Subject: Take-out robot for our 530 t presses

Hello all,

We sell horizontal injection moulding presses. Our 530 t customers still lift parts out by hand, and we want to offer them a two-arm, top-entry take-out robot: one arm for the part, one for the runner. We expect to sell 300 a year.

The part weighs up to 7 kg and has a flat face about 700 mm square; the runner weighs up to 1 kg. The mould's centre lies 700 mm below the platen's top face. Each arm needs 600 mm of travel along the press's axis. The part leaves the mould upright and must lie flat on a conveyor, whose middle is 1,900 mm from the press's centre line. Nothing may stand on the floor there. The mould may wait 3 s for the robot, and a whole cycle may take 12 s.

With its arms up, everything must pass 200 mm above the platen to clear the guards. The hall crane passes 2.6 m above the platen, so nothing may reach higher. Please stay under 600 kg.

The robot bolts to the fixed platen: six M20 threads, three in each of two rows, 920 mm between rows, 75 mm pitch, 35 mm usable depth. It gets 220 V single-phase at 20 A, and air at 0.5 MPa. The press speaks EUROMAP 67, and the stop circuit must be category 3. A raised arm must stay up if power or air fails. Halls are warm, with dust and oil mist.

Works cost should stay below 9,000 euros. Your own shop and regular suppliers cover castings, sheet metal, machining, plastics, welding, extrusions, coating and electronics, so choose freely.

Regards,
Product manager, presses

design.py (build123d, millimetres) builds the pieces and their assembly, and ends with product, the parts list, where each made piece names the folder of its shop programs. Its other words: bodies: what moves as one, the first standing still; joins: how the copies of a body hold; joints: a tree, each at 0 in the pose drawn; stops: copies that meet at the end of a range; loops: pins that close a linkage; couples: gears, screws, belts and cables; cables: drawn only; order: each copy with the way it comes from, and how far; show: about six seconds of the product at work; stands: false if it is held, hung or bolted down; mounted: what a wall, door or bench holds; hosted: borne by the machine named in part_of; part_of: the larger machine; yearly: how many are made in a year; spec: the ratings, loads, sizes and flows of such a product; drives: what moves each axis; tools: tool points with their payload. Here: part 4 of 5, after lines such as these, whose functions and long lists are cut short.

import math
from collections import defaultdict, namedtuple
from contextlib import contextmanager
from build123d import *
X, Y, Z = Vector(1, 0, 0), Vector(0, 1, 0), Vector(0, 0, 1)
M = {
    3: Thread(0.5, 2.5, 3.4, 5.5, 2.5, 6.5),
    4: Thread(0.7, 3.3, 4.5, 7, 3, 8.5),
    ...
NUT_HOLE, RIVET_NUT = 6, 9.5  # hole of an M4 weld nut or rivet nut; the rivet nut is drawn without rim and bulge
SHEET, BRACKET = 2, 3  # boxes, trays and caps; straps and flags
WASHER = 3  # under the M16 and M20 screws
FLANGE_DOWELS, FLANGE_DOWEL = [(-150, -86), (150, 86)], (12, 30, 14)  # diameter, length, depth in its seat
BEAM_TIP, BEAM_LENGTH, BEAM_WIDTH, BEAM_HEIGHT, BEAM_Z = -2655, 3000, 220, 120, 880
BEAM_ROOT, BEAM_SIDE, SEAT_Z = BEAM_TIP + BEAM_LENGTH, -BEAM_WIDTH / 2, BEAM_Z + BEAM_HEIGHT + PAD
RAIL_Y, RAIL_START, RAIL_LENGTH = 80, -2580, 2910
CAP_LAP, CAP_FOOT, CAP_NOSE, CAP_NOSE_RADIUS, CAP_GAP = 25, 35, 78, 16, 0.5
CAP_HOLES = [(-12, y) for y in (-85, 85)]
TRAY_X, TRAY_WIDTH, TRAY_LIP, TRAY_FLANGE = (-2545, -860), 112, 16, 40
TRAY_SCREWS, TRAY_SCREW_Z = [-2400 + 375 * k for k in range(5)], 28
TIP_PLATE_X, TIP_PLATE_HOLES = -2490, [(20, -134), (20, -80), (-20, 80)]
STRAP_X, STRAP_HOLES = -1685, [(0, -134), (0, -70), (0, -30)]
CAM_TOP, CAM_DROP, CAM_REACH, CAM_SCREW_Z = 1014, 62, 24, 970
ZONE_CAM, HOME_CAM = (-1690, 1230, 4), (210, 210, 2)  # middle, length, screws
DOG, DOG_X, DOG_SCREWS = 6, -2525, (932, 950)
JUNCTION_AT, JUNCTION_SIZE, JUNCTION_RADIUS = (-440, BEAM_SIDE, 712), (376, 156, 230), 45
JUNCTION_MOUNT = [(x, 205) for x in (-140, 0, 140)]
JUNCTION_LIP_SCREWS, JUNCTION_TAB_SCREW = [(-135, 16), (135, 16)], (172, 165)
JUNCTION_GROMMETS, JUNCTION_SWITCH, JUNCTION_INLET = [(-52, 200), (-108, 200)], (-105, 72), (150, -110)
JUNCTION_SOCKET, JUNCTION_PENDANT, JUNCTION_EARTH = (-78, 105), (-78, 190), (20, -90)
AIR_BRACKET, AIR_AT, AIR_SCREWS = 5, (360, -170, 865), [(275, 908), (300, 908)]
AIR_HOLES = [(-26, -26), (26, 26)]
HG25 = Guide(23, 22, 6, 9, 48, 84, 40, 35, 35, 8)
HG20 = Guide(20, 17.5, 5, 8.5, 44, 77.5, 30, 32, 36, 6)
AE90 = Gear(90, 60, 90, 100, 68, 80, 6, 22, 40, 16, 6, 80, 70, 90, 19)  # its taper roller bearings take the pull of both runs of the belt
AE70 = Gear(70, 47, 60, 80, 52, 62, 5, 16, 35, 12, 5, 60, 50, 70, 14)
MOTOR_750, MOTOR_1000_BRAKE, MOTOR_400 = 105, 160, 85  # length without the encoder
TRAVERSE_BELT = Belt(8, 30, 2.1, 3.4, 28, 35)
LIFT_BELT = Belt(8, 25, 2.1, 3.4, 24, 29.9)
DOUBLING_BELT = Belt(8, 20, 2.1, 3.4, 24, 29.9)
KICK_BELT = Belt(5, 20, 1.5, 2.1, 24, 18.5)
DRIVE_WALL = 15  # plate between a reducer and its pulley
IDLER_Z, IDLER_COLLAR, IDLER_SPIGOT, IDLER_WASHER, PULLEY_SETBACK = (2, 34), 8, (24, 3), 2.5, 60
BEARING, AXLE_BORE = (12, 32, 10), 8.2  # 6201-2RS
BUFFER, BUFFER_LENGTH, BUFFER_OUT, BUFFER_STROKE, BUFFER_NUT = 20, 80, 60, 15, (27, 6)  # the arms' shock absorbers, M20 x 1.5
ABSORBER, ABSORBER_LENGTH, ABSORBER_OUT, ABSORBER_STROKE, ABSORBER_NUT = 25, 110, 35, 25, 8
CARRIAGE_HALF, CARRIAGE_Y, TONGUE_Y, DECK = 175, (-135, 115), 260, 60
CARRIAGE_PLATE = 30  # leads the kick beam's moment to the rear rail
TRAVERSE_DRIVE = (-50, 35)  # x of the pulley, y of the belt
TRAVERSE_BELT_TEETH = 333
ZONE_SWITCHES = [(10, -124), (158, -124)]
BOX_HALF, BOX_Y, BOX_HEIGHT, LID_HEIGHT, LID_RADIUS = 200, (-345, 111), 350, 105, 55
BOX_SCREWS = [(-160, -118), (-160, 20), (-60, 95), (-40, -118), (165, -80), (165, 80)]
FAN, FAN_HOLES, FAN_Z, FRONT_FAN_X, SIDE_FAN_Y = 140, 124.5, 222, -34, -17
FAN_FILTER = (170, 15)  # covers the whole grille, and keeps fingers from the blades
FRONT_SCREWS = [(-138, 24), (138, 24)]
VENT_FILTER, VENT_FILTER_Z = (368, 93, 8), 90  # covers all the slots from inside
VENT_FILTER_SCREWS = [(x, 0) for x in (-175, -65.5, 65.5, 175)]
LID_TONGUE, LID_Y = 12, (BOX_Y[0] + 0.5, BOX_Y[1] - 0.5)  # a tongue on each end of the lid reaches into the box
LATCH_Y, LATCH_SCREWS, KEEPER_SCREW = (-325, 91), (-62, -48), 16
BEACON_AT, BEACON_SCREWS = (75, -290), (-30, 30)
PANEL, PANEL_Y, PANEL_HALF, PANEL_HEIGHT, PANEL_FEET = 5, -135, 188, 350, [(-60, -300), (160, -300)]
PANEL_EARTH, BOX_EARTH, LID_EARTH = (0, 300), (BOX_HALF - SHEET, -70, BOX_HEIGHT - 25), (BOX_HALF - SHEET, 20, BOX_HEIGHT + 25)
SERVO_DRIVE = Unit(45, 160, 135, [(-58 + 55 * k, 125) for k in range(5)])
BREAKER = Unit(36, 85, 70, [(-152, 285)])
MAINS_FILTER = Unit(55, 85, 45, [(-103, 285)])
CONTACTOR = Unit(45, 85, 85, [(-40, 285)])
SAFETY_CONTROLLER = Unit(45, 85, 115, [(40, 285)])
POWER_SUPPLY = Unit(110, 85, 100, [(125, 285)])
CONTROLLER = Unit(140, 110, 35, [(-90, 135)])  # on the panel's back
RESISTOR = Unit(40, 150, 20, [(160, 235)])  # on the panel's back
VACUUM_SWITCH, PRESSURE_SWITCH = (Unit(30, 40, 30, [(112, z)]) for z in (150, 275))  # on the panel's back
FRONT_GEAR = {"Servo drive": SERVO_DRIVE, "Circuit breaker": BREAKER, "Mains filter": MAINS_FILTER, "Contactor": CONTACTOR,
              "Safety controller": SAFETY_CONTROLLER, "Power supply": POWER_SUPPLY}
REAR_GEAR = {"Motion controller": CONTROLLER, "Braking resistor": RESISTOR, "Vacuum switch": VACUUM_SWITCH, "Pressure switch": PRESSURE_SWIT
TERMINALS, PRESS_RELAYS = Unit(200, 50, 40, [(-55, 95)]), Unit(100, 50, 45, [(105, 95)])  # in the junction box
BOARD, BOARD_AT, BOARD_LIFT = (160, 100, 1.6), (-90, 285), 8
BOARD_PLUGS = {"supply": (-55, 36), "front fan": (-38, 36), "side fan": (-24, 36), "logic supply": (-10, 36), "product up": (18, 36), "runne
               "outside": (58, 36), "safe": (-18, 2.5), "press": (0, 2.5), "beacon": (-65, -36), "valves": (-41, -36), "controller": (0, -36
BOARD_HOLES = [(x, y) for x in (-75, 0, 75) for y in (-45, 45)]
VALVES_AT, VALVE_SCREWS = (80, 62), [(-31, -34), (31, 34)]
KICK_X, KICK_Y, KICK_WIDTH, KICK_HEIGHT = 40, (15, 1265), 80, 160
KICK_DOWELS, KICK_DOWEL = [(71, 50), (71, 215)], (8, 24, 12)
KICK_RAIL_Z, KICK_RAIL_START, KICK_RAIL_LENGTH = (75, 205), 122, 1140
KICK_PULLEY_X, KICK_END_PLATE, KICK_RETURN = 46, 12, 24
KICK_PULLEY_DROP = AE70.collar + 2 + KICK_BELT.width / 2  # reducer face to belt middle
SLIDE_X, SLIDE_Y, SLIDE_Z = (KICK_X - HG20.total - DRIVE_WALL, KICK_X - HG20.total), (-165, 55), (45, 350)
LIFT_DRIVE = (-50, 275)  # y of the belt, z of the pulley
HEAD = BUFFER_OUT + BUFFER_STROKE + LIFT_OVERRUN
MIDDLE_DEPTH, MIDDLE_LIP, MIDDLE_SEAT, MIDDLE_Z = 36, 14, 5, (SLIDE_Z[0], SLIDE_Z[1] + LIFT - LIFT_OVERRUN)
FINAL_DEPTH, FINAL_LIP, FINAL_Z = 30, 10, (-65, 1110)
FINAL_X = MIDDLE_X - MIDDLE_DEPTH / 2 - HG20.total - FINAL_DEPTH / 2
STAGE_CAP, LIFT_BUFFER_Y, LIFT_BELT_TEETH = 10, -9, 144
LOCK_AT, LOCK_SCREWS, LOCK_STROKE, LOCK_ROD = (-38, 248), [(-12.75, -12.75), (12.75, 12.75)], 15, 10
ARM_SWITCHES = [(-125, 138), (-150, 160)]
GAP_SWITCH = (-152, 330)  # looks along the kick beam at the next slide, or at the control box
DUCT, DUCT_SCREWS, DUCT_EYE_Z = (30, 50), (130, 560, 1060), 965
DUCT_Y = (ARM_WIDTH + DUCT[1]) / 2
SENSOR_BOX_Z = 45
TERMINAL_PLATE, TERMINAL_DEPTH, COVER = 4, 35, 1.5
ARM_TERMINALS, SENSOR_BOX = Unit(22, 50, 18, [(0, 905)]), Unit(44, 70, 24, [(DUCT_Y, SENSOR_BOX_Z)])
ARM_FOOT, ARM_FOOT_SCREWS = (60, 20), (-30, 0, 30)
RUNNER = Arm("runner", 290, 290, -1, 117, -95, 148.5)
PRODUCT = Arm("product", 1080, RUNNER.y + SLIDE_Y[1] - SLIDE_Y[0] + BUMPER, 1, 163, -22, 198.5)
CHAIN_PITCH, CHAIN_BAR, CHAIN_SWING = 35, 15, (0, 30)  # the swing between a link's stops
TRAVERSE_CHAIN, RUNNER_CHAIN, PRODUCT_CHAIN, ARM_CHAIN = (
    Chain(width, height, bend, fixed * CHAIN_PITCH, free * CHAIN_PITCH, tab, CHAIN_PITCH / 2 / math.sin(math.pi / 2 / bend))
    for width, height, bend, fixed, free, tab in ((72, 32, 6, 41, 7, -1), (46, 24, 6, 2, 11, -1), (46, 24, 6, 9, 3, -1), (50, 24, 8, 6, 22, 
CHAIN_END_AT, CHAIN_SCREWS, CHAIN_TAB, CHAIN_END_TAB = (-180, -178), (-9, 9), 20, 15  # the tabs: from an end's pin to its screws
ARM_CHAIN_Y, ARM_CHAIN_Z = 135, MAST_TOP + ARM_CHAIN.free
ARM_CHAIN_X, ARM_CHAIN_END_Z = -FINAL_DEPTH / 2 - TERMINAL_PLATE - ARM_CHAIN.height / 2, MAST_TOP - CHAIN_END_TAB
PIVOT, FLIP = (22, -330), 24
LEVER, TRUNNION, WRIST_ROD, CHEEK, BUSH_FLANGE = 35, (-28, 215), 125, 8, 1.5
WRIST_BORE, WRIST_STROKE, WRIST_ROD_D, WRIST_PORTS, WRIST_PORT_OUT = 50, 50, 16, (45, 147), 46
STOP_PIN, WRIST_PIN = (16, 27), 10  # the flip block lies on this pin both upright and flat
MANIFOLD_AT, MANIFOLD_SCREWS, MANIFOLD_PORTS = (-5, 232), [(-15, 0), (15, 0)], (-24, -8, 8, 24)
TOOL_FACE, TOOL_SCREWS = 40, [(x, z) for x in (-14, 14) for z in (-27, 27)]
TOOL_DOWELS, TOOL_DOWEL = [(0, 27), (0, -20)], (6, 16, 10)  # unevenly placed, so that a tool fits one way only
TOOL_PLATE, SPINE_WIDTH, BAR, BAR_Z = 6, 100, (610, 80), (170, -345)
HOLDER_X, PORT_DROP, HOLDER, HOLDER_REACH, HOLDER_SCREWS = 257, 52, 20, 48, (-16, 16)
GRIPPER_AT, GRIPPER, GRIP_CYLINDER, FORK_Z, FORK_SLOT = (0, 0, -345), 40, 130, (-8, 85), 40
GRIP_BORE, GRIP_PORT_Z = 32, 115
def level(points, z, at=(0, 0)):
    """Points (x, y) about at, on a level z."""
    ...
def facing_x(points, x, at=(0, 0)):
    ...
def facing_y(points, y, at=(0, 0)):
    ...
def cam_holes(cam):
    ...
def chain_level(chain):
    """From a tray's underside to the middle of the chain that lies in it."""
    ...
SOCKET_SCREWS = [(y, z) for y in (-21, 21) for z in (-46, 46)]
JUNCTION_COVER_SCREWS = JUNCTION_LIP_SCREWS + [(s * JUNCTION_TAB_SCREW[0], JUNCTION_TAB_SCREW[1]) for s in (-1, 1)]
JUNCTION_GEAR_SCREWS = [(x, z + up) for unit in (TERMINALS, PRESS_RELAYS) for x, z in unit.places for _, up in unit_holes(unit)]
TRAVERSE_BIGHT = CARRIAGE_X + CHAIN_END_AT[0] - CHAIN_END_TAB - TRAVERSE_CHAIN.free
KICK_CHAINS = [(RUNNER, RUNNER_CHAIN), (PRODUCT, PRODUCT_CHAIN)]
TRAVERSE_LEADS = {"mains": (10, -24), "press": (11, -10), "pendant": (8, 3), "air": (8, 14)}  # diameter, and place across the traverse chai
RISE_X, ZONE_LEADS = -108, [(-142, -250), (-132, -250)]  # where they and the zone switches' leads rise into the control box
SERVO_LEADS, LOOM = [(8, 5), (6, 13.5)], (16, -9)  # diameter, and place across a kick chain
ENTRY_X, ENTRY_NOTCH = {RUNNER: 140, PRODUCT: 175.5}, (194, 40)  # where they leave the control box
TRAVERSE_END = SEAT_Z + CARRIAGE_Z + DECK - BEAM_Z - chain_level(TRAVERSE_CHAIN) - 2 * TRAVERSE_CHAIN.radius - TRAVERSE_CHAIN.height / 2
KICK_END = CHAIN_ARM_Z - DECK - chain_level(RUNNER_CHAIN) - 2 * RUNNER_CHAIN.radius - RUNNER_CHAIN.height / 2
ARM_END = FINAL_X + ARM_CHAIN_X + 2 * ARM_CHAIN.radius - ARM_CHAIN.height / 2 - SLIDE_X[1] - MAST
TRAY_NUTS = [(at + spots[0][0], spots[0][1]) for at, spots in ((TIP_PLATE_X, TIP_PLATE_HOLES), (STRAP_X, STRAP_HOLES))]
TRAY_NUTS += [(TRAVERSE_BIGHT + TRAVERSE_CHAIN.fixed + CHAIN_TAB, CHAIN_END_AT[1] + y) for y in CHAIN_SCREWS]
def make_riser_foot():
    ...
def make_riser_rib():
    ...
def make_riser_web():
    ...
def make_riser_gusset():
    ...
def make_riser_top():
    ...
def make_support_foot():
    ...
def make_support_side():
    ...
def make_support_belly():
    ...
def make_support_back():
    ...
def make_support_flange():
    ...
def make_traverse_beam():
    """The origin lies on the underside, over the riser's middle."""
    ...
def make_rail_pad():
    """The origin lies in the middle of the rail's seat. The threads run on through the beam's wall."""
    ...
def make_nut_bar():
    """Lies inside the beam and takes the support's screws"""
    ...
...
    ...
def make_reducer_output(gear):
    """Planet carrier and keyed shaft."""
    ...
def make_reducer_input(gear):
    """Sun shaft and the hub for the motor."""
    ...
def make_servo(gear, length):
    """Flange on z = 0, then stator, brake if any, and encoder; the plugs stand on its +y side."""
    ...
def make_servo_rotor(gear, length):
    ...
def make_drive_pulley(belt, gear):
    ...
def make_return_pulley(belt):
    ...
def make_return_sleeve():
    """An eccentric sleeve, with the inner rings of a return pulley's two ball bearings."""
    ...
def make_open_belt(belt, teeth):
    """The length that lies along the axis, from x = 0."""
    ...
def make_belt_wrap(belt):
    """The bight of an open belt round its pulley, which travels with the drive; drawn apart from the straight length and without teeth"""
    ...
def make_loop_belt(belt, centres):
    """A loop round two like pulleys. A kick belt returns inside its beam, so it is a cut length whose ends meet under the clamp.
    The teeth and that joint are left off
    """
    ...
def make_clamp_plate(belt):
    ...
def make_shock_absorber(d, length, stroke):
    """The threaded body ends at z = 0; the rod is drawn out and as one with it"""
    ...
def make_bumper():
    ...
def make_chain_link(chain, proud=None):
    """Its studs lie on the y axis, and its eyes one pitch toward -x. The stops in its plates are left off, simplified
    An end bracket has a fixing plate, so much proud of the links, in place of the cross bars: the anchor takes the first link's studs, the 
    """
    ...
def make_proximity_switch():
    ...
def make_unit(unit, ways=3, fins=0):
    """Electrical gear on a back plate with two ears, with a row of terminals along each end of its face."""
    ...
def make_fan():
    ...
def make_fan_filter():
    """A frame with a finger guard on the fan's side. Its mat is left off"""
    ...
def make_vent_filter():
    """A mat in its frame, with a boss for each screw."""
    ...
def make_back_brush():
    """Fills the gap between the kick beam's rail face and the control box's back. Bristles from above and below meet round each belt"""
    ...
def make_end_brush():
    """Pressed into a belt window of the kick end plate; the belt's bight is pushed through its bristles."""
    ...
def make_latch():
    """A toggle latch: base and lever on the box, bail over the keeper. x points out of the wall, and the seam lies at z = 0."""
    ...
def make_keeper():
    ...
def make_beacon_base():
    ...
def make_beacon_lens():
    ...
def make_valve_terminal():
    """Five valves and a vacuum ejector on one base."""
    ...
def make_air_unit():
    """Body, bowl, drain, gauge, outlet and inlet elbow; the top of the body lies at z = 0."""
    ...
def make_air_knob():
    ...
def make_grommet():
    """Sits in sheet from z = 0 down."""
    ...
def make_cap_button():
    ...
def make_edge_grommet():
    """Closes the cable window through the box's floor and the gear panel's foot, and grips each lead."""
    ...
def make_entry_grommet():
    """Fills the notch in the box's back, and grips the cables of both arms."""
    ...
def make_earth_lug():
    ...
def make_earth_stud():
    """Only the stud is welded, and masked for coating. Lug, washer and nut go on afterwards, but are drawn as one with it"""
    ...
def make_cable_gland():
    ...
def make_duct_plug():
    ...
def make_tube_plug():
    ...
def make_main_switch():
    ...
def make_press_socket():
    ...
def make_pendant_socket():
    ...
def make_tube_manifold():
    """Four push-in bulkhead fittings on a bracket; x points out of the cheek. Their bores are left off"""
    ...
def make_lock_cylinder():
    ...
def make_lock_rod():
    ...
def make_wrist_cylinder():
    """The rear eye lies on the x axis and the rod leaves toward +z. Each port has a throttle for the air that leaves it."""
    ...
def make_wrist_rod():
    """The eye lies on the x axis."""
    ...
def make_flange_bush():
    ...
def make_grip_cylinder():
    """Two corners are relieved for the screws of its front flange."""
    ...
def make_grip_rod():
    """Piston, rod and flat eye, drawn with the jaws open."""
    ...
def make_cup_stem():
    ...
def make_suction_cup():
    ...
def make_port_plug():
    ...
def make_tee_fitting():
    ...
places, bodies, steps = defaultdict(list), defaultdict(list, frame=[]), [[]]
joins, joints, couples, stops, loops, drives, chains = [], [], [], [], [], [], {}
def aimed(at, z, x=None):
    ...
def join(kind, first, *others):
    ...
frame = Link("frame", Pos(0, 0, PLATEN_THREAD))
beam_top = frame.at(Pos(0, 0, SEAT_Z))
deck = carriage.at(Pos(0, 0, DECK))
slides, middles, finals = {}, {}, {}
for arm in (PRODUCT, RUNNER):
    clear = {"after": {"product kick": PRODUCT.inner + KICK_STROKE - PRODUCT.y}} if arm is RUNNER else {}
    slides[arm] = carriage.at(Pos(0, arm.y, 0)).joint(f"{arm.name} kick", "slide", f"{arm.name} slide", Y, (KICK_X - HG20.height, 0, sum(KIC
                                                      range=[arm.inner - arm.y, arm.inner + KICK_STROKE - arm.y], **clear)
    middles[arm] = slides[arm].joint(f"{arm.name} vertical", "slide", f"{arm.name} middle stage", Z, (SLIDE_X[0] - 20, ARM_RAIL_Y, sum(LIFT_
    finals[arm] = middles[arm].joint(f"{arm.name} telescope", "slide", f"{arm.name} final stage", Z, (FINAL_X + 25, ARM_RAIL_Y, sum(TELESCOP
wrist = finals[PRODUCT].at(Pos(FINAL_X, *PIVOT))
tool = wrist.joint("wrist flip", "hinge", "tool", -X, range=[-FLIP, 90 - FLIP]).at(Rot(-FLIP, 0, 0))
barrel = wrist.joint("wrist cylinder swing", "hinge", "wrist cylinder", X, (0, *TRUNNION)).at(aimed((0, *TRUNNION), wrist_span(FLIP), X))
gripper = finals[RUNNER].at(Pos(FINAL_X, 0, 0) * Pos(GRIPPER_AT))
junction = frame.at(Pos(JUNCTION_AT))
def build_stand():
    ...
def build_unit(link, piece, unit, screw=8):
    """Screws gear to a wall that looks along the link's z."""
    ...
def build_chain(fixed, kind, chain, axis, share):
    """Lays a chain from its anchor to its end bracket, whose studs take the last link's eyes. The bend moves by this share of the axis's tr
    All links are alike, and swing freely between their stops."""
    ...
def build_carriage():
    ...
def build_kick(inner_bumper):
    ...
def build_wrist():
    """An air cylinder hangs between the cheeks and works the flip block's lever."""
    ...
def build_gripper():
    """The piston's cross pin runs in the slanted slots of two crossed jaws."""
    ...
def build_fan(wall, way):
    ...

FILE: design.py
def build_control_box():
    front, side = deck.at(aimed((FRONT_FAN_X, BOX_Y[0], FAN_Z), Y, X)), deck.at(aimed((SHEET - BOX_HALF, SIDE_FAN_Y, FAN_Z), X, Y))
    deck.put("Valve terminal", Pos(*VALVES_AT, KICK_HEIGHT), travel=20)
    deck.screws(4, 20, level(VALVE_SCREWS, KICK_HEIGHT + 12, VALVES_AT), Z)
    with deck.bench("control box", Z, 450):
        body = deck.put("Box body")
        for s in (-1, 1):
            deck.weld_nuts(body, [(s * (BOX_HALF - SHEET), LATCH_Y[1], BOX_HEIGHT + z) for z in LATCH_SCREWS], X * -s)
        join("weld", body, deck.put("Earth stud", aimed(BOX_EARTH, -X), -X, 10))
        join("weld", body, deck.put("Box back", Pos(0, BOX_Y[1], 0), Y))  # TIG, dressed
        join("snap", deck.put("Entry grommet", way=Y, travel=15), "Box back-1")
        deck.put("Traverse chain end", aimed((CHAIN_END_AT[0] - CHAIN_END_TAB, CHAIN_END_AT[1], -TRAVERSE_END - TRAVERSE_CHAIN.height / 2), -Z, -X), -Z, 20)
        deck.screws(4, 10, level([(0, y) for y in CHAIN_SCREWS], SHEET, CHAIN_END_AT), Z, "Button")
    deck.screws(6, 16, level(BOX_SCREWS, SHEET), Z)
    with deck.bench("gear panel", Z, 400):
        deck.put("Gear panel")
        deck.put("Earth lug", aimed(facing_y([PANEL_EARTH], PANEL_Y - PANEL)[0], -Y, Z), -Y, 10)
        deck.screws(4, 6, facing_y([PANEL_EARTH], PANEL_Y - PANEL - 1.5), -Y, "Button")
        for piece, unit in FRONT_GEAR.items():
            build_unit(deck.at(aimed((0, PANEL_Y - PANEL, 0), -Y, X)), piece, unit)
        rear = deck.at(aimed((0, PANEL_Y, 0), Y, -X))
        for piece, unit in REAR_GEAR.items():
            build_unit(rear, piece, unit._replace(places=[(-x, z) for x, z in unit.places]))
        board = rear.at(Pos(-BOARD_AT[0], BOARD_AT[1], 0))
        board.step([board.copy("Board post", Pos(p)) for p in BOARD_HOLES], Z, 20)
        board.put("Interlock board", Pos(0, 0, BOARD_LIFT), travel=20)
        board.screws(3, 6, level(BOARD_HOLES, BOARD_LIFT + BOARD[2]), Z, "Button")
    deck.screws(4, 8, level(PANEL_FEET, 0), -Z, "Button")
    join("snap", deck.put("Edge grommet", travel=12), "Box body-1")
    build_fan(side, Y)
    with deck.bench("box front", -Y, 80):
        door = deck.put("Box front", Pos(0, BOX_Y[0], 0))
        for s in (-1, 1):
            deck.weld_nuts(door, [(s * (BOX_HALF - 2 * SHEET), LATCH_Y[0], BOX_HEIGHT + z) for z in LATCH_SCREWS], X * -s)
        build_fan(front, Z)
        vents = deck.at(aimed((0, BOX_Y[0], VENT_FILTER_Z), Y, X))
        vents.put("Vent filter", travel=60)
        vents.screws(4, 8, level(VENT_FILTER_SCREWS, -SHEET), -Z, "Button")
    deck.screws(5, 12, facing_y(FRONT_SCREWS, BOX_Y[0] - SHEET), -Y)
    lid = deck.at(Pos(0, 0, BOX_HEIGHT))
    catches = [lid.at(aimed((s * BOX_HALF, y, 0), Z, X * s)) for s in (-1, 1) for y in LATCH_Y]
    with lid.bench("lid", Z, 60):
        hood = lid.put("Lid")
        for s in (-1, 1):
            lid.weld_nuts(hood, [(s * (BOX_HALF - SHEET), y, KEEPER_SCREW) for y in LATCH_Y], X * -s)
        join("weld", hood, deck.put("Earth stud", aimed(LID_EARTH, -X), -X, 10))
        for y, s in zip(LID_Y, (-1, 1)):
            end = lid.put("Lid end", Pos(0, y + s * SHEET / 2, 0), Y * s)
            join("weld", end, hood, lid.put("Lid tongue", Pos(0, y - s * SHEET / 2, 0), -Z, 30))
        lid.step([lid.copy(piece, Pos(*BEACON_AT, LID_HEIGHT)) for piece in ("Beacon base", "Beacon lens")], Z, 20)
        lid.screws(4, 10, level([(x, 0) for x in BEACON_SCREWS], LID_HEIGHT - SHEET, BEACON_AT), -Z, "Button")
        for catch in catches:
            catch.put("Latch keeper", way=X, travel=20)
            catch.screws(4, 8, [(2, 0, KEEPER_SCREW)], X, "Button")
    for k, catch in enumerate(catches, 1):
        steps[-1].append({"put": [catch.copy("Toggle latch")], "path": [catch.way(Z * 3.2), catch.way(X * 30)]})
        catch.screws(4, 8, [(2, 0, z) for z in LATCH_SCREWS], X, "Button")
        join("clamp", f"Toggle latch-{k}", f"Latch keeper-{k}")

def dress_beam():
    for x, s, word in ((BEAM_TIP, -1, "tip"), (BEAM_ROOT, 1, "root")):
        end = frame.at(aimed((x, 0, BEAM_Z), Z, X * s))
        with end.bench(f"{word} cap", X, 40):
            cap = end.put("End cap")
            join("weld", cap, *[end.put("End cap cheek", Pos(0, k * (BEAM_WIDTH / 2 + CAP_GAP + SHEET / 2), 0), Y * k) for k in (-1, 1)])
        end.screws(5, 12, level(CAP_HOLES, -SHEET), -Z)
        join("snap", end.put("Cap button", aimed(*cap_button()), cap_button()[1], 20), cap)
    side = frame.at(Pos(0, BEAM_SIDE, 0))
    with side.bench("chain tray", -Y, 120):
        tray = side.put("Chain tray", Pos(0, 0, BEAM_Z))
        frame.weld_nuts(tray, level(TRAY_NUTS[:2], BEAM_Z + SHEET), Z)
        frame.weld_nuts(tray, level(TRAY_NUTS[2:], BEAM_Z), -Z)
    side.screws(6, 10, [(x, -SHEET, BEAM_Z + TRAY_SCREW_Z) for x in TRAY_SCREWS], -Y)
    for piece, x, spots in (("Tip plate", TIP_PLATE_X, TIP_PLATE_HOLES), ("Tray strap", STRAP_X, STRAP_HOLES)):
        under = frame.at(Pos(x, 0, BEAM_Z))
        under.put(piece, way=-Z, travel=20)
        under.screws(4, 10, level(spots[:1], -BRACKET), -Z, "Button")
        under.screws(5, 10, level(spots[1:], -BRACKET), -Z, "Button")
    for piece, cam in (("Zone cam", ZONE_CAM), ("Home cam", HOME_CAM)):
        side.put(piece, Pos(cam[0], 0, CAM_TOP), -Y, 150)
        side.screws(6, 10, [(cam[0] + x, -SHEET, CAM_SCREW_Z) for x in cam_holes(cam)], -Y)
    side.put("Shipping lock", Pos(DOG_X, 0, DOG_SCREWS[0]), -Y, 20)
    side.screws(6, 16, [(DOG_X, -DOG, z) for z in DOG_SCREWS], -Y)
    build_chain(frame.at(Pos(TRAVERSE_BIGHT, CHAIN_END_AT[1], BEAM_Z + chain_level(TRAVERSE_CHAIN) + TRAVERSE_CHAIN.radius)), "Traverse", TRAVERSE_CHAIN, "traverse", 0.5)
    air = frame.at(Pos(AIR_AT))
    air.put("Air bracket", way=-Y, travel=20)
    side.screws(6, 16, facing_y(AIR_SCREWS, -AIR_BRACKET), -Y)
    air.step([air.copy("Filter regulator"), air.copy("Regulator knob")], -Z, 110)
    air.screws(5, 16, level(AIR_HOLES, AIR_BRACKET), Z)


def build_junction_box():
    length, depth, _ = JUNCTION_SIZE
    with junction.bench("junction box", -Y, 30):
        box, switch_end = junction.put("Junction box"), junction.put("Junction switch end", way=-X)
        socket_end = junction.put("Junction socket end", way=X)
        join("weld", box, switch_end, socket_end, junction.put("Earth stud", Pos(*JUNCTION_EARTH, SHEET), travel=10))
        junction.weld_nuts(box, facing_y(JUNCTION_GEAR_SCREWS, 0) + facing_y(JUNCTION_LIP_SCREWS, SHEET - depth), Y)
        for end, at in zip((switch_end, socket_end), JUNCTION_COVER_SCREWS[2:]):
            junction.weld_nuts(end, facing_y([at], SHEET - depth), Y)
        junction.weld_nuts(socket_end, facing_x(SOCKET_SCREWS, length / 2 - SHEET, JUNCTION_SOCKET), -X)
    junction.screws(6, 10, facing_y(JUNCTION_MOUNT, -SHEET), -Y)
    for piece, unit in (("Terminal strip", TERMINALS), ("Press relays", PRESS_RELAYS)):
        build_unit(junction.at(aimed((0, -SHEET, 0), -Y, X)), piece, unit, 10)
    junction.put("Cable gland", aimed((*JUNCTION_INLET, 0), -Z), -Z, 20)
    junction.put("Gland nut", Pos(*JUNCTION_INLET, SHEET), travel=15)
    for at in JUNCTION_GROMMETS:
        join("snap", junction.put("Grommet", aimed((-length / 2, *at), -X), -X, 20), switch_end)
    join("snap", junction.put("Main switch", aimed((-length / 2, *JUNCTION_SWITCH), -X, Y), -X, 40), switch_end)
    socket = junction.at(aimed((length / 2, *JUNCTION_SOCKET), X, Y))
    socket.put("Press socket", travel=30)
    socket.screws(4, 10, level(SOCKET_SCREWS, 4), Z, "Button")
    junction.put("Pendant socket", aimed((length / 2, *JUNCTION_PENDANT), X), X, 30)
    junction.put("Socket nut", aimed((length / 2 - SHEET, *JUNCTION_PENDANT), -X), -X, 15)
    junction.put("Junction cover", way=-Y, travel=170)
    junction.screws(4, 8, facing_y(JUNCTION_COVER_SCREWS, -depth - SHEET), -Y, "Button")


build_stand()
build_kick(build_carriage())
build_wrist()
build_gripper()
build_control_box()
dress_beam()
build_junction_box()


# ---------------------------------------------------------------- cables and tubes
#
# Rails
#   220 V AC, 20 A: press -> junction box terminals -> main switch -> traverse chain -> breaker -> filter -> contactor -> five servo drives, all in 2.5 mm2.
#                   Breaker, filter and contactor are two-pole. The robot is isolated and locked out at its plug on the press.
#                   The motion controller holds the total to 2,860 W, which draws 20 A at a power factor of 0.65.
#   DC link, 310 V: joins all five drives, so that each brakes into the one resistor on drive 5.
#   Earth:          terminal strip -> stud of the junction box, which is bolted to the beam; mains cable -> lug on the gear panel -> studs of box and lid.
#                   Each servo's power cable earths its frame, and with it the carriage or slide.
#   24 V DC, 6 A:   filter -> power supply -> safety controller, and interlock board (fused) -> motion controller, pendant, fans, sensors, ejector, beacon.
#   Safe 24 V, 2 A: fused 24 V -> two contacts of the safety controller -> board -> both brakes, and the valves of wrist, gripper and locks.
#   Air, 0.5 MPa:   filter regulator -> traverse chain -> valve terminal -> arm looms -> wrist, cups, gripper, lock cylinders.
# Loads and inputs
#   Traverse servo, 750 W, 14 A peak, and its encoder:     drive 1, two cables inside the box.
#   Kick servos, 400 W, 9 A peak, and their encoders:      drives 2 and 3, two cables each inside the box.
#   Lift servos, 1 kW, 15 A peak, and their encoders:      drives 4 and 5, two cables each through the kick chains.
#   Brakes, 24 V 0.5 A each:                               board outputs 8 and 9, two cores of the lift servos' power cables.
#   Beacon, ejector, five valve coils:                     board outputs 1, 2 and 3 to 7. The fans hang on the fused 24 V.
#   Arm-up switches and zone switch:                       the board's relays K1 to K3, whose break contacts the motion controller checks in each cycle.
#   Home, gap, lock, wrist and grip switches:              motion controller, by their own leads and the arm looms; so does each arm's second switch.
#   Vacuum and pressure switches:                          motion controller. No arm starts down with low air or its lock out, and a lost part holds the press open.
#   Pendant, which is sold with the motion controller:     socket on the junction box -> pendant lead: 24 V, data, and two channels each for stop button and enabling switch.
# Stop, category 3
#   The stop buttons of pendant and press, the press's gate and the enabling switch reach the safety controller in two channels each.
#   On a stop the drives brake for 0.5 s. Then it drops both torque-off inputs of every drive, the contactor and the safe 24 V:
#   the brakes close, the wrist's valve shuts both ports, the locks vent, and gripper and cups keep their hold.
#   It restarts only on the pendant's reset, and only while the contactor's mirror contact is closed.
# Press, EUROMAP 67: socket -> terminal strip and press relays -> 25-core lead in the traverse chain
#   To the press, all potential-free:  the robot's stop, by two contacts of the safety controller; mould area free, by the board (both arms up, or the carriage
#                                      outside the press) in series with a press relay; enables for mould closure, ejectors and cores, by the other press relays.
#   From the press:                    stop and gate to the safety controller; mould open and closed, ejectors, cores, reject and automatic to the motion controller.

BLACK_CABLE, EARTH_WIRE, BLUE_TUBE, RED_TUBE = "black rubber", "#9bc22e plastic", "#2f9be0 plastic", "#c8403a plastic"
cables = []


def lead(d, *legs, finish=BLACK_CABLE):
    """A cable through legs (link, point, point, ...). Corners take a radius of 3.5 d, or a point's fourth number; with 0 it flows through the point."""
    spots = [(link.body, Vector(link.point(p[:3])), p[3] if len(p) > 3 else 3.5 * d) for link, *points in legs for p in points]
    ways = [(b[1] - a[1]).normalized() for a, b in zip(spots, spots[1:])]
    wanted = [0, *(r * math.tan(math.radians(a.get_angle(b)) / 2) for (_, _, r), a, b in zip(spots[1:], ways, ways[1:])), 0]
    room = [min(1, (b[1] - a[1]).length / (u + v + 1e-9)) for a, b, u, v in zip(spots, spots[1:], wanted, wanted[1:])]
    through = [(spots[0][0], spots[0][1], ways[0])]
    for k, (body, here, radius) in enumerate(spots[1:], 1):
        leg = wanted[k] * min(room[k - 1:k + 1])
        arriving = ways[k - 1] if radius else (ways[k - 1] + ways[k]).normalized()
        for point, way in ((here - arriving * leg, arriving), *((here + way * leg, way) for way in ways[k:k + 1])):
            if (point - through[-1][1]).length > 1:
                through.append((body, point, way))
    cables.append({"d": d, "finish": finish, "through": [[body, [round(v, 2) for v in point], [round(v, 4) for v in way]] for body, point, way in through]})


def terminal(unit, end, x=0, k=0, out=30):
    """A point on the upper (1) or lower (-1) terminals of gear on the panel, and one in front of it."""
    way = 1 if unit in REAR_GEAR.values() else -1
    at, face = unit.places[k], PANEL_Y - (way < 0) * PANEL + way * (unit.depth - 8)
    return [(at[0] + x, face + way * reach, at[1] + end * (unit.height / 2 - 7)) for reach in (0, out)]


def over_panel(start, z, finish):
    """From a terminal up over the panel's edge, and down to another."""
    return [*start, (*start[-1][:2], z), (*finish[-1][:2], z), *finish[::-1]]


def board_terminal(plug):
    x, z = BOARD_PLUGS[plug]
    return [(BOARD_AT[0] - x, PANEL_Y + BOARD_LIFT + BOARD[2] + reach, BOARD_AT[1] + z) for reach in (0, 28)]


def in_chain(axis, offset=0):
    return [(link, (-CHAIN_PITCH / 2, offset, 0, 0)) for link in chains[axis][-1]]


def traverse_chain(name):
    """From the tray, through the chain and up into the control box."""
    offset = TRAVERSE_LEADS[name][1]
    y, low = CHAIN_END_AT[1] + offset, BEAM_Z + chain_level(TRAVERSE_CHAIN)
    return (frame, (TRAY_X[1] + 50, y, low)), *in_chain("traverse", offset), (deck, (RISE_X, y, -TRAVERSE_END - TRAVERSE_CHAIN.height / 2, 30), (RISE_X, y, 100))


def wire_beam():
    half, strip, socket = JUNCTION_SIZE[0] / 2, TERMINALS.places[0][1], JUNCTION_SOCKET[0]
    face, relays = (8 - SHEET - unit.depth for unit in (TERMINALS, PRESS_RELAYS))
    low, high = strip - 18, strip + 18
    lead(10, (frame, (-565, -60, 12), (JUNCTION_AT[0] + JUNCTION_INLET[0], BEAM_SIDE + JUNCTION_INLET[1], JUNCTION_AT[2] - 35, 100)), (junction, (*JUNCTION_INLET, low), (35, -85, low), (35, face, low)))
    lead(11, (junction, (half - 18, socket, high), (15, socket, high), (15, face, high)))
    lead(8, (junction, (half - 18, socket, low), (130, socket, low), (130, relays, low)))
    lead(5, (junction, (80, relays, high), (80, -62, high), (38, -62, high), (38, face, high)))
    lead(8, (junction, (half - 10, *JUNCTION_PENDANT), (-20, *JUNCTION_PENDANT), (-20, JUNCTION_PENDANT[0], high), (-20, face, high)))
    lead(4, (junction, (-10, face, low), (-10, JUNCTION_EARTH[1], low), (*JUNCTION_EARTH, low - 20), (*JUNCTION_EARTH, SHEET + 14)), finish=EARTH_WIRE)
    for x, z in ((-135, 7), (-120, -7)):
        lead(8, (junction, (x, face, low), (x, JUNCTION_SWITCH[0], JUNCTION_SWITCH[1] + z), (24 - half, JUNCTION_SWITCH[0], JUNCTION_SWITCH[1] + z)))
    for name, x, (dy, dz), end in (("mains", -125, (3, 5), [(-143, -250, 170), *terminal(BREAKER, -1, 9, out=51)[::-1]]),
                                   ("press", -95, (0, -5.4), [(-122, -235, 200), *over_panel([(-122, -235, 300)], 400, terminal(SAFETY_CONTROLLER, 1, -15, out=40))]),
                                   ("pendant", -65, (-6.4, 2.6), [(-106, -215, 200), *over_panel([(-106, -215, 300)], 385, terminal(CONTROLLER, 1, -25, out=40))])):
        y, z = JUNCTION_GROMMETS[0][0] + dy, JUNCTION_GROMMETS[0][1] + dz
        lead(TRAVERSE_LEADS[name][0], (junction, (x, face, high), (x, -75, high), (x, y, z), (-half - 45, y, z)), *traverse_chain(name), (deck, *end))
    port, elbow = AIR_AT[2] - 30, (AIR_AT[0] + 59, AIR_AT[1])
    lead(10, (frame, (*elbow, port - 34), (*elbow, port - 90, 200), (545, -190, 10)))
    lead(TRAVERSE_LEADS["air"][0], (frame, (AIR_AT[0] - 50, AIR_AT[1], port), (200, AIR_AT[1], port), (-170, -101, port - 50), (-660, -101, port - 50), (-740, -160, port + 55)), *traverse_chain("air"),
         (deck, (-92, -230, 225), (-92, -230, 415), (VALVES_AT[0] + 29, VALVES_AT[1], 415), (VALVES_AT[0] + 29, VALVES_AT[1], KICK_HEIGHT + 44)))


def wire_box():
    mains = [(8, terminal(BREAKER, 1), terminal(MAINS_FILTER, 1, out=55)), (8, terminal(MAINS_FILTER, -1, out=70), terminal(CONTACTOR, -1, -15)),
             (8, terminal(CONTACTOR, -1, out=60), terminal(POWER_SUPPLY, -1, -45, out=45)), (8, terminal(CONTACTOR, 1, out=78), terminal(SERVO_DRIVE, -1, -18, out=28))]
    safety = [(4, terminal(POWER_SUPPLY, 1, -27, out=40), terminal(SAFETY_CONTROLLER, 1, 15, out=25)), (4, terminal(SAFETY_CONTROLLER, -1, -15, out=18), terminal(CONTACTOR, -1, 15, out=48)),
              (4, terminal(SAFETY_CONTROLLER, -1, 15, out=40), terminal(SERVO_DRIVE, 1, 0, 4, 20))]
    # From drive to drive: mains, DC link, safe torque off
    links = [(d, terminal(SERVO_DRIVE, end, x, k, out), terminal(SERVO_DRIVE, end, x, k + 1, out)) for k in range(4) for d, end, x, out in ((8, -1, -9, 42), (6, -1, 9, 24), (4, 1, 0, 20))]
    for d, a, b in mains + safety + links:
        lead(d, (deck, *a, *b[::-1]))
    for a, b in ((terminal(POWER_SUPPLY, 1, -45), board_terminal("supply")), (terminal(SAFETY_CONTROLLER, 1, 7), board_terminal("safe")),
                 (terminal(SAFETY_CONTROLLER, 1, -7), board_terminal("press")), (terminal(SAFETY_CONTROLLER, 1), terminal(CONTROLLER, 1, 55, out=25)),
                 (terminal(SERVO_DRIVE, 1, 18, 4), terminal(RESISTOR, 1)), (terminal(SERVO_DRIVE, 1, -18), terminal(CONTROLLER, 1, -15, out=25))):
        lead(4, (deck, *over_panel(a, 365, b)))
    for k, switch in enumerate((VACUUM_SWITCH, PRESSURE_SWITCH)):
        port = [(VALVES_AT[0] + 29, VALVES_AT[1] - 27 - reach, KICK_HEIGHT + 22 + 12 * k) for reach in (25, 0)]
        lead(4, (deck, *terminal(switch, -1), *port), finish=BLUE_TUBE)
        lead(4, (deck, *over_panel(terminal(switch, 1, out=50), 345, terminal(CONTROLLER, 1, 45 - 10 * k, out=25))))
    lead(5, (deck, *board_terminal("controller"), (BOARD_AT[0], PANEL_Y + 55, 235), *terminal(CONTROLLER, 1, out=28)[::-1]))
    lead(3, (deck, *over_panel([(FRONT_FAN_X - 50, BOX_Y[0] + FAN_FILTER[1] + 18, FAN_Z + FAN / 2)], 372, board_terminal("front fan"))))
    lead(3, (deck, *over_panel([(FAN_FILTER[1] + 20 - BOX_HALF, SIDE_FAN_Y - 40, FAN_Z + FAN / 2)], 345, board_terminal("side fan"))))
    lead(4, (deck, *over_panel([(*BEACON_AT, BOX_HEIGHT + LID_HEIGHT)], 425, board_terminal("beacon"))))
    lead(5, (deck, *board_terminal("valves"), (-10, -85, 247), (-10, VALVES_AT[1], 200), (VALVES_AT[0] - 36, VALVES_AT[1], 195)))
    lug = [(PANEL_EARTH[0], PANEL_Y - PANEL - reach, PANEL_EARTH[1] + 14) for reach in (5, 45)]
    body, lid = ([(x - reach, y, z) for reach in (14, 40)] for x, y, z in (BOX_EARTH, LID_EARTH))
    for run in ([(-143, -250, 215), (lug[0][0], -250, 225), *lug[::-1]], over_panel(lug, 392, body), over_panel(body, 150, lid)):
        lead(4, (deck, *run), finish=EARTH_WIRE)
    for k in range(4):
        lead(3, (deck, *terminal(SERVO_DRIVE, 1, 12, k), *terminal(SERVO_DRIVE, 1, -12, k + 1)[::-1]))
    lead(4, (deck, *board_terminal("logic supply"), *terminal(CONTROLLER, 1, 15, out=20)[::-1]))
    for k in (3, 4):
        lead(3, (deck, *over_panel(terminal(SERVO_DRIVE, 1, -18, k), 358, board_terminal("brakes"))))
    for (x, y), (rise, lane), end in zip(ZONE_SWITCHES, ZONE_LEADS, (board_terminal("outside"), terminal(CONTROLLER, 1, -55))):
        lead(4, (deck, (x, y - 11, -CARRIAGE_PLATE - 12), (x, y - 18, -CARRIAGE_PLATE - 12), (x, y - 18, -8), (rise, y - 18, -8), (rise, lane + 40, -8), (rise, lane, -18), (rise, lane, 40), *over_panel([(-180, lane + 20, 120)], 365, end)))
    for arm in (RUNNER, PRODUCT):
        lead(4, (deck, *over_panel([(VALVES_AT[0] - 25, VALVES_AT[1] + 22 * arm.side, KICK_HEIGHT + 50)], 355, board_terminal(f"{arm.name} up"))))
    for k, d in enumerate((8, 6)):
        top = DRIVE_WALL - CARRIAGE_PLATE + AE90.length + MOTOR_750 - 25 + 35 * k
        plug = [(TRAVERSE_DRIVE[0], TRAVERSE_DRIVE[1] - PULLEY_SETBACK + AE90.motor / 2 + reach, top) for reach in (12, 55 - 15 * k)]
        lead(d, (deck, *over_panel(terminal(SERVO_DRIVE, 1, 10 * k - 5), 380, plug)))
        for n, arm in enumerate((RUNNER, PRODUCT), 1):
            top = arm.belt_z + KICK_PULLEY_DROP - DECK + AE70.length + MOTOR_400 - 25 + 35 * k
            plug = [(KICK_PULLEY_X + AE70.motor / 2 + reach, arm.motor_y, top) for reach in (12, 55 - 15 * k)]
            lead(d, (deck, *over_panel(terminal(SERVO_DRIVE, 1, 5 - 10 * k, n), 380, plug)))


def wire_arm(arm, chain, drive):
    """Servo cables, and a sleeved loom of air tubes and sensor wires, through the kick chain; the loom goes on through the arm's chain."""
    slide, final, s, r = slides[arm], finals[arm].at(Pos(FINAL_X, 0, 0)), arm.side, chain.radius
    low, top = chain_level(chain), DECK + chain_level(chain) + 2 * r

    def kick_chain(x, rise):
        return (deck, (x, 220, low)), *in_chain(f"{arm.name} kick", x - arm.lane), (slide, (x, -40, top), (x, -40, rise))

    for k, (d, offset) in enumerate(SERVO_LEADS):
        x, plug = arm.lane + offset, (SLIDE_X[1] + AE90.length + MOTOR_1000_BRAKE - 25 + 35 * k, LIFT_DRIVE[0] - PULLEY_SETBACK)
        inside = ENTRY_X[arm] + offset
        lead(d, (deck, *over_panel(terminal(SERVO_DRIVE, 1, 10 * k - 5, drive), 380, [(inside, 130, low), (inside, 62, low)])), *kick_chain(x, 375 + 12 * k),
             (slide, (*plug, 375 + 12 * k), (*plug, LIFT_DRIVE[1] + AE90.motor / 2 + 12)))
    x, stem, y = arm.lane + LOOM[1], FINAL_X + ARM_CHAIN_X + 2 * ARM_CHAIN.radius, s * ARM_CHAIN_Y
    inside, valve = ENTRY_X[arm] + LOOM[1], (VALVES_AT[0] - 8, VALVES_AT[1] + 22 * s)
    face = -FINAL_DEPTH / 2 - TERMINAL_PLATE
    block_y, block_z = ARM_TERMINALS.places[0]
    lead(LOOM[0], (deck, (*valve, KICK_HEIGHT + 58), (*valve, 265), (inside, 62, 265), (inside, 62, low), (inside, 130, low)), *kick_chain(x, 348),
         (slide, (85, y, 348), (stem, y, 348)), *in_chain(f"{arm.name} vertical")[::-1],
         (final, (ARM_CHAIN_X, y, block_z + 5), (face - 9, s * (block_y + 11), block_z)))
    for at in (*ARM_SWITCHES, GAP_SWITCH):
        lead(4, (slide, (-20, at[0] - 11, at[1]), (-20, SLIDE_Y[0] - 4, at[1]), (-20, SLIDE_Y[0] - 4, 360), (-20, -125, 410), (-20, -80, 410), (70, -80, 410), (85, y, 348)))
    lead(4, (slide, (SLIDE_X[1] + 42, *LOCK_AT), (90, *LOCK_AT), (90, LOCK_AT[0], 335), (85, y, 348)), finish=BLUE_TUBE)
    lead(3, (slide, (SLIDE_X[1] + 42, LOCK_AT[0] + 8, LOCK_AT[1]), (80, LOCK_AT[0] + 8, LOCK_AT[1]), (80, LOCK_AT[0] + 8, 335), (85, y, 348)))

    def duct(dx, dy):
        return (face - 9, s * (block_y + 11), block_z + 12), (face - 22, s * DUCT_Y + dy, DUCT_EYE_Z + dx), (dx, s * DUCT_Y + dy, DUCT_EYE_Z + dx), (dx, s * DUCT_Y + dy, FINAL_Z[0] - 22 - dx)

    box = -FINAL_DEPTH / 2 - 12
    lead(4, (final, *duct(-6, 0), (box - 12, s * DUCT_Y, FINAL_Z[0] - 16), (box, s * DUCT_Y, SENSOR_BOX_Z - SENSOR_BOX.height / 2)))
    reed = (gripper, (0, -60, FORK_Z[1] + 70), (0, -GRIPPER / 2, FORK_Z[1] + 70)) if arm is RUNNER else (barrel, (0, -62, 95), (0, -WRIST_BORE / 2 - 2, 95))
    lead(3, (final, (box, s * DUCT_Y + 11, SENSOR_BOX_Z - SENSOR_BOX.height / 2), (box, s * DUCT_Y + 11, FINAL_Z[0] - 50)), reed)
    if arm is RUNNER:
        side, port = GRIPPER_AT[0] - GRIPPER / 2 - 16, GRIPPER_AT[2] + FORK_Z[1] + GRIP_PORT_Z
        lead(4, (final, *duct(3, 0), (side - 20, -55, port - 75), (side - 40, 0, port - 75), (side - 40, 0, port), (side, 0, port)))
        return
    x, z = -ARM_FOOT[0] / 2 - CHEEK - 14, PIVOT[1] + MANIFOLD_AT[1] - 8
    for port, (dx, dy), finish in zip(MANIFOLD_PORTS, ((0, -5), (0, 5), (5, -3), (5, 3)), (RED_TUBE, RED_TUBE, BLUE_TUBE, BLUE_TUBE)):
        y = PIVOT[0] + MANIFOLD_AT[0] + port
        lead(4, (final, *duct(dx, dy), (x - dx, DUCT_Y + dy, FINAL_Z[0] - 22 - dx), (x - dx, DUCT_Y + dy, -40 - port), (x, y, -40 - port), (x, y, z)), finish=finish)


def wire_tool():
    x, z = -ARM_FOOT[0] / 2 - CHEEK - 14, MANIFOLD_AT[1] - 58
    ports = [MANIFOLD_AT[0] + port for port in MANIFOLD_PORTS]
    for y, drop, height in zip(ports, (22, 60), WRIST_PORTS):
        lead(4, (wrist, (x, y, z), (x, y, z - drop), (x, -95, z - drop)), (barrel, (0, WRIST_PORT_OUT + 25, height), (0, WRIST_PORT_OUT, height)), finish=RED_TUBE)
    face, tee = TOOL_FACE + 2 * TOOL_PLATE + HOLDER / 2, HOLDER_X + HOLDER_REACH + 14
    upper, lower = (bar - PORT_DROP for bar in BAR_Z)
    lead(6, (wrist, (x, ports[2], z), (x, ports[2], z - 70, 60)), (tool, (-220, 10, 50, 120), (-tee + 30, 20, upper + 110), (-tee, face, upper + 110), (-tee, face, upper + 16)), finish=BLUE_TUBE)
    lead(6, (wrist, (x, ports[3], z), (x, ports[3], z - 30), (x - 50, ports[3], z - 30)),
         (tool, (-110, 20, 225), (-70, face + 5, 225), (120, face + 5, 218), (tee, face, upper + 75, 45), (tee, face, upper + 16)), finish=BLUE_TUBE)
    for s in (-1, 1):
        lead(6, (tool, (s * tee, face, upper - 16), (s * tee, face, upper - 70, 150), (s * tee, face + 45, (upper + lower) / 2 - 60, 400), (s * tee, face, lower + 60, 100), (s * tee, face, lower + 16)), finish=BLUE_TUBE)


wire_beam()
wire_box()
for drive, (arm, chain) in enumerate(KICK_CHAINS, 3):
    wire_arm(arm, chain, drive)
wire_tool()


# ---------------------------------------------------------------- assembly


def placed(piece, shape):
    return [place * shape for place in places[piece]]


if __name__ == "__main__":
    assembly = Compound(children=[
        *placed("Riser foot", make_riser_foot()),  # Riser foot
        *placed("Riser web", make_riser_web()),  # Riser web
        *placed("Riser rib", make_riser_rib()),  # Riser rib
        *placed("Riser gusset", make_riser_gusset()),  # Riser gusset
        *placed("Riser top", make_riser_top()),  # Riser top
        *placed("Support foot", make_support_foot()),  # Support foot
        *placed("Support belly", make_support_belly()),  # Support belly
        *placed("Support back", make_support_back()),  # Support back
        *placed("Support side", make_support_side()),  # Support side
        *placed("Support flange", make_support_flange()),  # Support flange
        *placed("Traverse beam", make_traverse_beam()),  # Traverse beam
        *placed("Rail pad", make_rail_pad()),  # Rail pad
        *placed("Nut bar", make_nut_bar()),  # Nut bar
        *placed("Stop block", make_stop_block()),  # Stop block
        *placed("Root stop block", make_root_stop_block()),  # Root stop block
        *placed("Striker", make_striker()),  # Striker
        *placed("Anchor cap", make_anchor_cap()),  # Anchor cap
        *placed("Kick motor plate", make_kick_motor_plate()),  # Kick motor plate
        *placed("Return lug", make_return_lug()),  # Return lug
        *placed("Shipping lock", make_shipping_lock()),  # Shipping lock
        *placed("End cap", make_end_cap()),  # End cap
        *placed("End cap cheek", make_end_cap_cheek()),  # End cap cheek
        *placed("Chain tray", make_chain_tray()),  # Chain tray
        *placed("Tip plate", make_tip_plate()),  # Tip plate
        *placed("Tray strap", make_tray_strap()),  # Tray strap
        *placed("Kick tray", make_kick_tray()),  # Kick tray
        *placed("Kick end cover", make_kick_end_cover()),  # Kick end cover
        *placed("Junction box", make_junction_box()),  # Junction box
        *placed("Junction switch end", make_junction_switch_end()),  # Junction switch end
        *placed("Junction socket end", make_junction_socket_end()),  # Junction socket end
        *placed("Junction cover", make_junction_cover()),  # Junction cover
        *placed("Box body", make_box_body()),  # Box body
        *placed("Box front", make_box_front()),  # Box front
        *placed("Box back", make_box_back()),  # Box back
        *placed("Lid", make_lid()),  # Lid
        *placed("Lid end", make_lid_end()),  # Lid end
        *placed("Lid tongue", make_lid_tongue()),  # Lid tongue
        *placed("Zone cam", make_zone_cam()),  # Zone cam
        *placed("Home cam", make_home_cam()),  # Home cam
        *placed("Arm flag", make_arm_flag()),  # Arm flag
        *placed("Gear panel", make_gear_panel()),  # Gear panel
        *placed("Chain arm", make_chain_arm()),  # Chain arm
        *placed("Gripper bracket", make_gripper_bracket()),  # Gripper bracket
        *placed("Air bracket", make_air_bracket()),  # Air bracket
        *placed("Stop nut bar", make_stop_nut_bar()),  # Stop nut bar
        *placed("Kick beam", make_kick_beam()),  # Kick beam
        *placed("Middle stage", make_middle_stage()),  # Middle stage
        *placed("Final stage", make_final_stage()),  # Final stage
        *placed("Cable duct", make_cable_duct()),  # Cable duct
        *placed("Carriage plate", make_carriage_plate()),  # Carriage plate
        *placed("Short motor leg", make_short_motor_leg()),  # Short motor leg
        *placed("Long motor leg", make_long_motor_leg()),  # Long motor leg
        *placed("Chain mast", make_chain_mast()),  # Chain mast
        *placed("Belt anchor", make_belt_anchor()),  # Belt anchor
        *placed("Idler roller", make_idler_roller()),  # Idler roller
        *placed("Kick end plate", make_kick_end_plate()),  # Kick end plate
        *placed("Slide plate", make_slide_plate()),  # Slide plate
        *placed("Pulley block", make_pulley_block()),  # Pulley block
        *placed("Upper pulley block", make_upper_pulley_block()),  # Upper pulley block
        *placed("Stage cap", make_stage_cap()),  # Stage cap
        *placed("Clamp spacer", make_clamp_spacer()),  # Clamp spacer
        *placed("Arm foot", make_arm_foot()),  # Arm foot
        *placed("Flip block", make_flip_block()),  # Flip block
        *placed("Tool spine", make_tool_spine()),  # Tool spine
        *placed("Tool bar", make_tool_bar()),  # Tool bar
        *placed("Gripper fork", make_gripper_fork()),  # Gripper fork
        *placed("Wrist cheek", make_wrist_cheek()),  # Wrist cheek
        *placed("Cup holder", make_cup_holder()),  # Cup holder
        *placed("Left cup holder", make_left_cup_holder()),  # Left cup holder
        *placed("Terminal plate", make_terminal_plate()),  # Terminal plate
        *placed("Product terminal cover", make_product_terminal_cover()),  # Product terminal cover
        *placed("Runner terminal cover", make_runner_terminal_cover()),  # Runner terminal cover
        *placed("Idler axle", make_idler_axle()),  # Idler axle
        *placed("Lock bush", make_lock_bush()),  # Lock bush
        *placed("Flip pin", make_flip_pin()),  # Flip pin
        *placed("Gripper jaw", make_gripper_jaw()),  # Gripper jaw
        *placed("Interlock board", make_interlock_board()),  # Interlock board
        *placed("Traverse rail", make_rail(HG25, RAIL_LENGTH)),  # Traverse rail
        *placed("Traverse block", make_guide_block(HG25)),  # Traverse block
        *placed("Kick rail", make_rail(HG20, KICK_RAIL_LENGTH)),  # Kick rail
        *placed("Arm rail", make_rail(HG20, MIDDLE_Z[1] - MIDDLE_Z[0])),  # Arm rail
        *placed("Guide block", make_guide_block(HG20)),  # Guide block
        *placed("Traverse reducer", make_reducer(AE90)),  # Traverse reducer
        *placed("Traverse reducer output", make_reducer_output(AE90)),  # Traverse reducer output
        *placed("Traverse reducer input", make_reducer_input(AE90)),  # Traverse reducer input
        *placed("Traverse servo", make_servo(AE90, MOTOR_750)),  # Traverse servo
        *placed("Traverse servo rotor", make_servo_rotor(AE90, MOTOR_750)),  # Traverse servo rotor
        *placed("Traverse pulley", make_drive_pulley(TRAVERSE_BELT, AE90)),  # Traverse pulley
        *placed("Kick reducer", make_reducer(AE70)),  # Kick reducer
        *placed("Kick reducer output", make_reducer_output(AE70)),  # Kick reducer output
        *placed("Kick reducer input", make_reducer_input(AE70)),  # Kick reducer input
        *placed("Kick servo", make_servo(AE70, MOTOR_400)),  # Kick servo
        *placed("Kick servo rotor", make_servo_rotor(AE70, MOTOR_400)),  # Kick servo rotor

        *placed("Kick pulley", make_drive_pulley(KICK_BELT, AE70)),  # Kick pulley
        *placed("Lift reducer", make_reducer(AE90)),  # Lift reducer
        *placed("Lift reducer output", make_reducer_output(AE90)),  # Lift reducer output
        *placed("Lift reducer input", make_reducer_input(AE90)),  # Lift reducer input
        *placed("Lift servo", make_servo(AE90, MOTOR_1000_BRAKE)),  # Lift servo
        *placed("Lift servo rotor", make_servo_rotor(AE90, MOTOR_1000_BRAKE)),  # Lift servo rotor
        *placed("Lift pulley", make_drive_pulley(LIFT_BELT, AE90)),  # Lift pulley
        *placed("Shaft washer M6", ring(6.6, 28, 2)),  # Shaft washer M6
        *placed("Shaft washer M5", ring(5.5, 20, 2)),  # Shaft washer M5
        *placed("Idler bearing inner ring", ring(BEARING[0], 18.4, BEARING[2])),  # Idler bearing inner ring
        *placed("Idler bearing outer ring", ring(18.5, BEARING[1], BEARING[2])),  # Idler bearing outer ring
        *placed("Idler washer", ring(8.4, 17, IDLER_WASHER)),  # Idler washer
        *placed("Washer M20", ring(21, 37, WASHER)),  # Washer M20
        *placed("Washer M16", ring(17, 30, WASHER)),  # Washer M16
        *placed("Traverse belt", make_open_belt(TRAVERSE_BELT, TRAVERSE_BELT_TEETH)),  # Traverse belt
        *placed("Traverse belt wrap", make_belt_wrap(TRAVERSE_BELT)),  # Traverse belt wrap
        *placed("Lift belt", make_open_belt(LIFT_BELT, LIFT_BELT_TEETH)),  # Lift belt
        *placed("Lift belt wrap", make_belt_wrap(LIFT_BELT)),  # Lift belt wrap
        *placed("Doubling belt", make_loop_belt(DOUBLING_BELT, MIDDLE_Z[1] - MIDDLE_Z[0] + HEAD)),  # Doubling belt
        *placed("Runner kick belt", make_loop_belt(KICK_BELT, KICK_Y[1] + KICK_END_PLATE + KICK_RETURN - RUNNER.motor_y)),  # Runner kick belt
        *placed("Product kick belt", make_loop_belt(KICK_BELT, KICK_Y[1] + KICK_END_PLATE + KICK_RETURN - PRODUCT.motor_y)),  # Product kick belt
        *placed("Kick return pulley", make_return_pulley(KICK_BELT)),  # Kick return pulley
        *placed("Kick return sleeve", make_return_sleeve()),  # Kick return sleeve
        *placed("Kick clamp plate", make_clamp_plate(KICK_BELT)),  # Kick clamp plate
        *placed("Doubling return pulley", make_return_pulley(DOUBLING_BELT)),  # Doubling return pulley
        *placed("Doubling return sleeve", make_return_sleeve()),  # Doubling return sleeve
        *placed("Doubling clamp plate", make_clamp_plate(DOUBLING_BELT)),  # Doubling clamp plate
        *placed("Buffer", make_shock_absorber(BUFFER, BUFFER_LENGTH, BUFFER_STROKE)),  # Buffer
        *placed("Buffer nut", make_nut(BUFFER, *BUFFER_NUT)),  # Buffer nut
        *placed("Bumper", make_bumper()),  # Bumper
        *placed("Shock absorber", make_shock_absorber(ABSORBER, ABSORBER_LENGTH, ABSORBER_STROKE)),  # Shock absorber
        *placed("Absorber nut", make_nut(ABSORBER, M[ABSORBER].head, ABSORBER_NUT)),  # Absorber nut
        *placed("Traverse chain link", make_chain_link(TRAVERSE_CHAIN)),  # Traverse chain link
        *placed("Traverse chain anchor", make_chain_link(TRAVERSE_CHAIN, 0)),  # Traverse chain anchor
        *placed("Kick chain link", make_chain_link(RUNNER_CHAIN)),  # Kick chain link
        *placed("Kick chain anchor", make_chain_link(RUNNER_CHAIN, 0)),  # Kick chain anchor
        *placed("Arm chain link", make_chain_link(ARM_CHAIN)),  # Arm chain link
        *placed("Arm chain anchor", make_chain_link(ARM_CHAIN, 0)),  # Arm chain anchor
        *placed("Traverse chain end", make_chain_link(TRAVERSE_CHAIN, TRAVERSE_END)),  # Traverse chain end
        *placed("Kick chain end", make_chain_link(RUNNER_CHAIN, KICK_END)),  # Kick chain end
        *placed("Arm chain end", make_chain_link(ARM_CHAIN, ARM_END)),  # Arm chain end
        *placed("Proximity switch", make_proximity_switch()),  # Proximity switch
        *placed("Gap switch", make_proximity_switch()),  # Gap switch
        *placed("Servo drive", make_unit(SERVO_DRIVE, 5, 5)),  # Servo drive
        *placed("Circuit breaker", make_unit(BREAKER, 2)),  # Circuit breaker
        *placed("Mains filter", make_unit(MAINS_FILTER)),  # Mains filter
        *placed("Contactor", make_unit(CONTACTOR)),  # Contactor
        *placed("Safety controller", make_unit(SAFETY_CONTROLLER, 6)),  # Safety controller
        *placed("Power supply", make_unit(POWER_SUPPLY, 6, 10)),  # Power supply
        *placed("Motion controller", make_unit(CONTROLLER, 14)),  # Motion controller
        *placed("Braking resistor", make_unit(RESISTOR, 2, 3)),  # Braking resistor
        *placed("Vacuum switch", make_unit(VACUUM_SWITCH, 1)),  # Vacuum switch
        *placed("Pressure switch", make_unit(PRESSURE_SWITCH, 1)),  # Pressure switch
        *placed("Terminal strip", make_unit(TERMINALS, 32)),  # Terminal strip
        *placed("Press relays", make_unit(PRESS_RELAYS, 12)),  # Press relays
        *placed("Arm terminals", make_unit(ARM_TERMINALS)),  # Arm terminals
        *placed("Sensor box", make_unit(SENSOR_BOX, 4)),  # Sensor box
        *placed("Fan", make_fan()),  # Fan
        *placed("Fan filter", make_fan_filter()),  # Fan filter
        *placed("Vent filter", make_vent_filter()),  # Vent filter
        *placed("Back brush", make_back_brush()),  # Back brush
        *placed("End brush", make_end_brush()),  # End brush
        *placed("Toggle latch", make_latch()),  # Toggle latch
        *placed("Latch keeper", make_keeper()),  # Latch keeper
        *placed("Beacon base", make_beacon_base()),  # Beacon base
        *placed("Beacon lens", make_beacon_lens()),  # Beacon lens
        *placed("Valve terminal", make_valve_terminal()),  # Valve terminal
        *placed("Filter regulator", make_air_unit()),  # Filter regulator
        *placed("Regulator knob", make_air_knob()),  # Regulator knob
        *placed("Grommet", make_grommet()),  # Grommet
        *placed("Cap button", make_cap_button()),  # Cap button
        *placed("Main switch", make_main_switch()),  # Main switch
        *placed("Press socket", make_press_socket()),  # Press socket
        *placed("Pendant socket", make_pendant_socket()),  # Pendant socket
        *placed("Socket nut", make_nut(20, 26, 5)),  # Socket nut
        *placed("Tube manifold", make_tube_manifold()),  # Tube manifold
        *placed("Lock cylinder", make_lock_cylinder()),  # Lock cylinder
        *placed("Lock rod", make_lock_rod()),  # Lock rod
        *placed("Wrist cylinder", make_wrist_cylinder()),  # Wrist cylinder
        *placed("Wrist rod", make_wrist_rod()),  # Wrist rod
        *placed("Grip cylinder", make_grip_cylinder()),  # Grip cylinder
        *placed("Grip rod", make_grip_rod()),  # Grip rod
        *placed("Flange bush", make_flange_bush()),  # Flange bush
        *placed("Lever pin", make_dowel(WRIST_PIN, 55)),  # Lever pin
        *placed("Trunnion pin", make_dowel(WRIST_PIN, 75)),  # Trunnion pin
        *placed("Stop pin", make_dowel(WRIST_PIN, 75)),  # Stop pin
        *placed("Cross pin", make_dowel(5, 16)),  # Cross pin
        *placed("Jaw pin", make_dowel(6, 40)),  # Jaw pin
        *placed("Dowel 12x30", make_dowel(*FLANGE_DOWEL[:2])),  # Dowel 12x30
        *placed("Dowel 8x24", make_dowel(*KICK_DOWEL[:2])),  # Dowel 8x24
        *placed("Dowel 6x16", make_dowel(*TOOL_DOWEL[:2])),  # Dowel 6x16
        *placed("Diamond pin", make_diamond_pin()),  # Diamond pin
        *placed("Set screw", make_set_screw(6, 5)),  # Set screw
        *placed("Pin keeper screw", make_set_screw(8, 10)),  # Pin keeper screw
        *placed("Cable gland", make_cable_gland()),  # Cable gland
        *placed("Gland nut", make_nut(16, 22, 5)),  # Gland nut
        *placed("Duct plug", make_duct_plug()),  # Duct plug
        *placed("Tube plug", make_tube_plug()),  # Tube plug
        *placed("Cup stem", make_cup_stem()),  # Cup stem
        *placed("Suction cup", make_suction_cup()),  # Suction cup
        *placed("Port plug", make_port_plug()),  # Port plug
        *placed("Sealing plug", make_set_screw(8, 6)),  # Sealing plug
        *placed("Tee fitting", make_tee_fitting()),  # Tee fitting
        *placed("Cover post", make_post(4, TERMINAL_DEPTH, 10)),  # Cover post
        *placed("Board post", make_post(3, BOARD_LIFT, 4.5)),  # Board post
        *placed("Weld nut", make_weld_nut()),  # Weld nut
        *placed("Rivet nut", ring(4, NUT_HOLE, RIVET_NUT)),  # Rivet nut
        *placed("Earth stud", make_earth_stud()),  # Earth stud
        *placed("Earth lug", make_earth_lug()),  # Earth lug
        *placed("Edge grommet", make_edge_grommet()),  # Edge grommet
        *placed("Entry grommet", make_entry_grommet()),  # Entry grommet
        *placed("Button screw M3x6", make_button_screw(3, 6)),  # Button screw M3x6
        *placed("Button screw M4x6", make_button_screw(4, 6)),  # Button screw M4x6
        *placed("Button screw M4x8", make_button_screw(4, 8)),  # Button screw M4x8
        *placed("Button screw M4x10", make_button_screw(4, 10)),  # Button screw M4x10
        *placed("Button screw M4x16", make_button_screw(4, 16)),  # Button screw M4x16
        *placed("Button screw M4x25", make_button_screw(4, 25)),  # Button screw M4x25
        *placed("Button screw M5x10", make_button_screw(5, 10)),  # Button screw M5x10
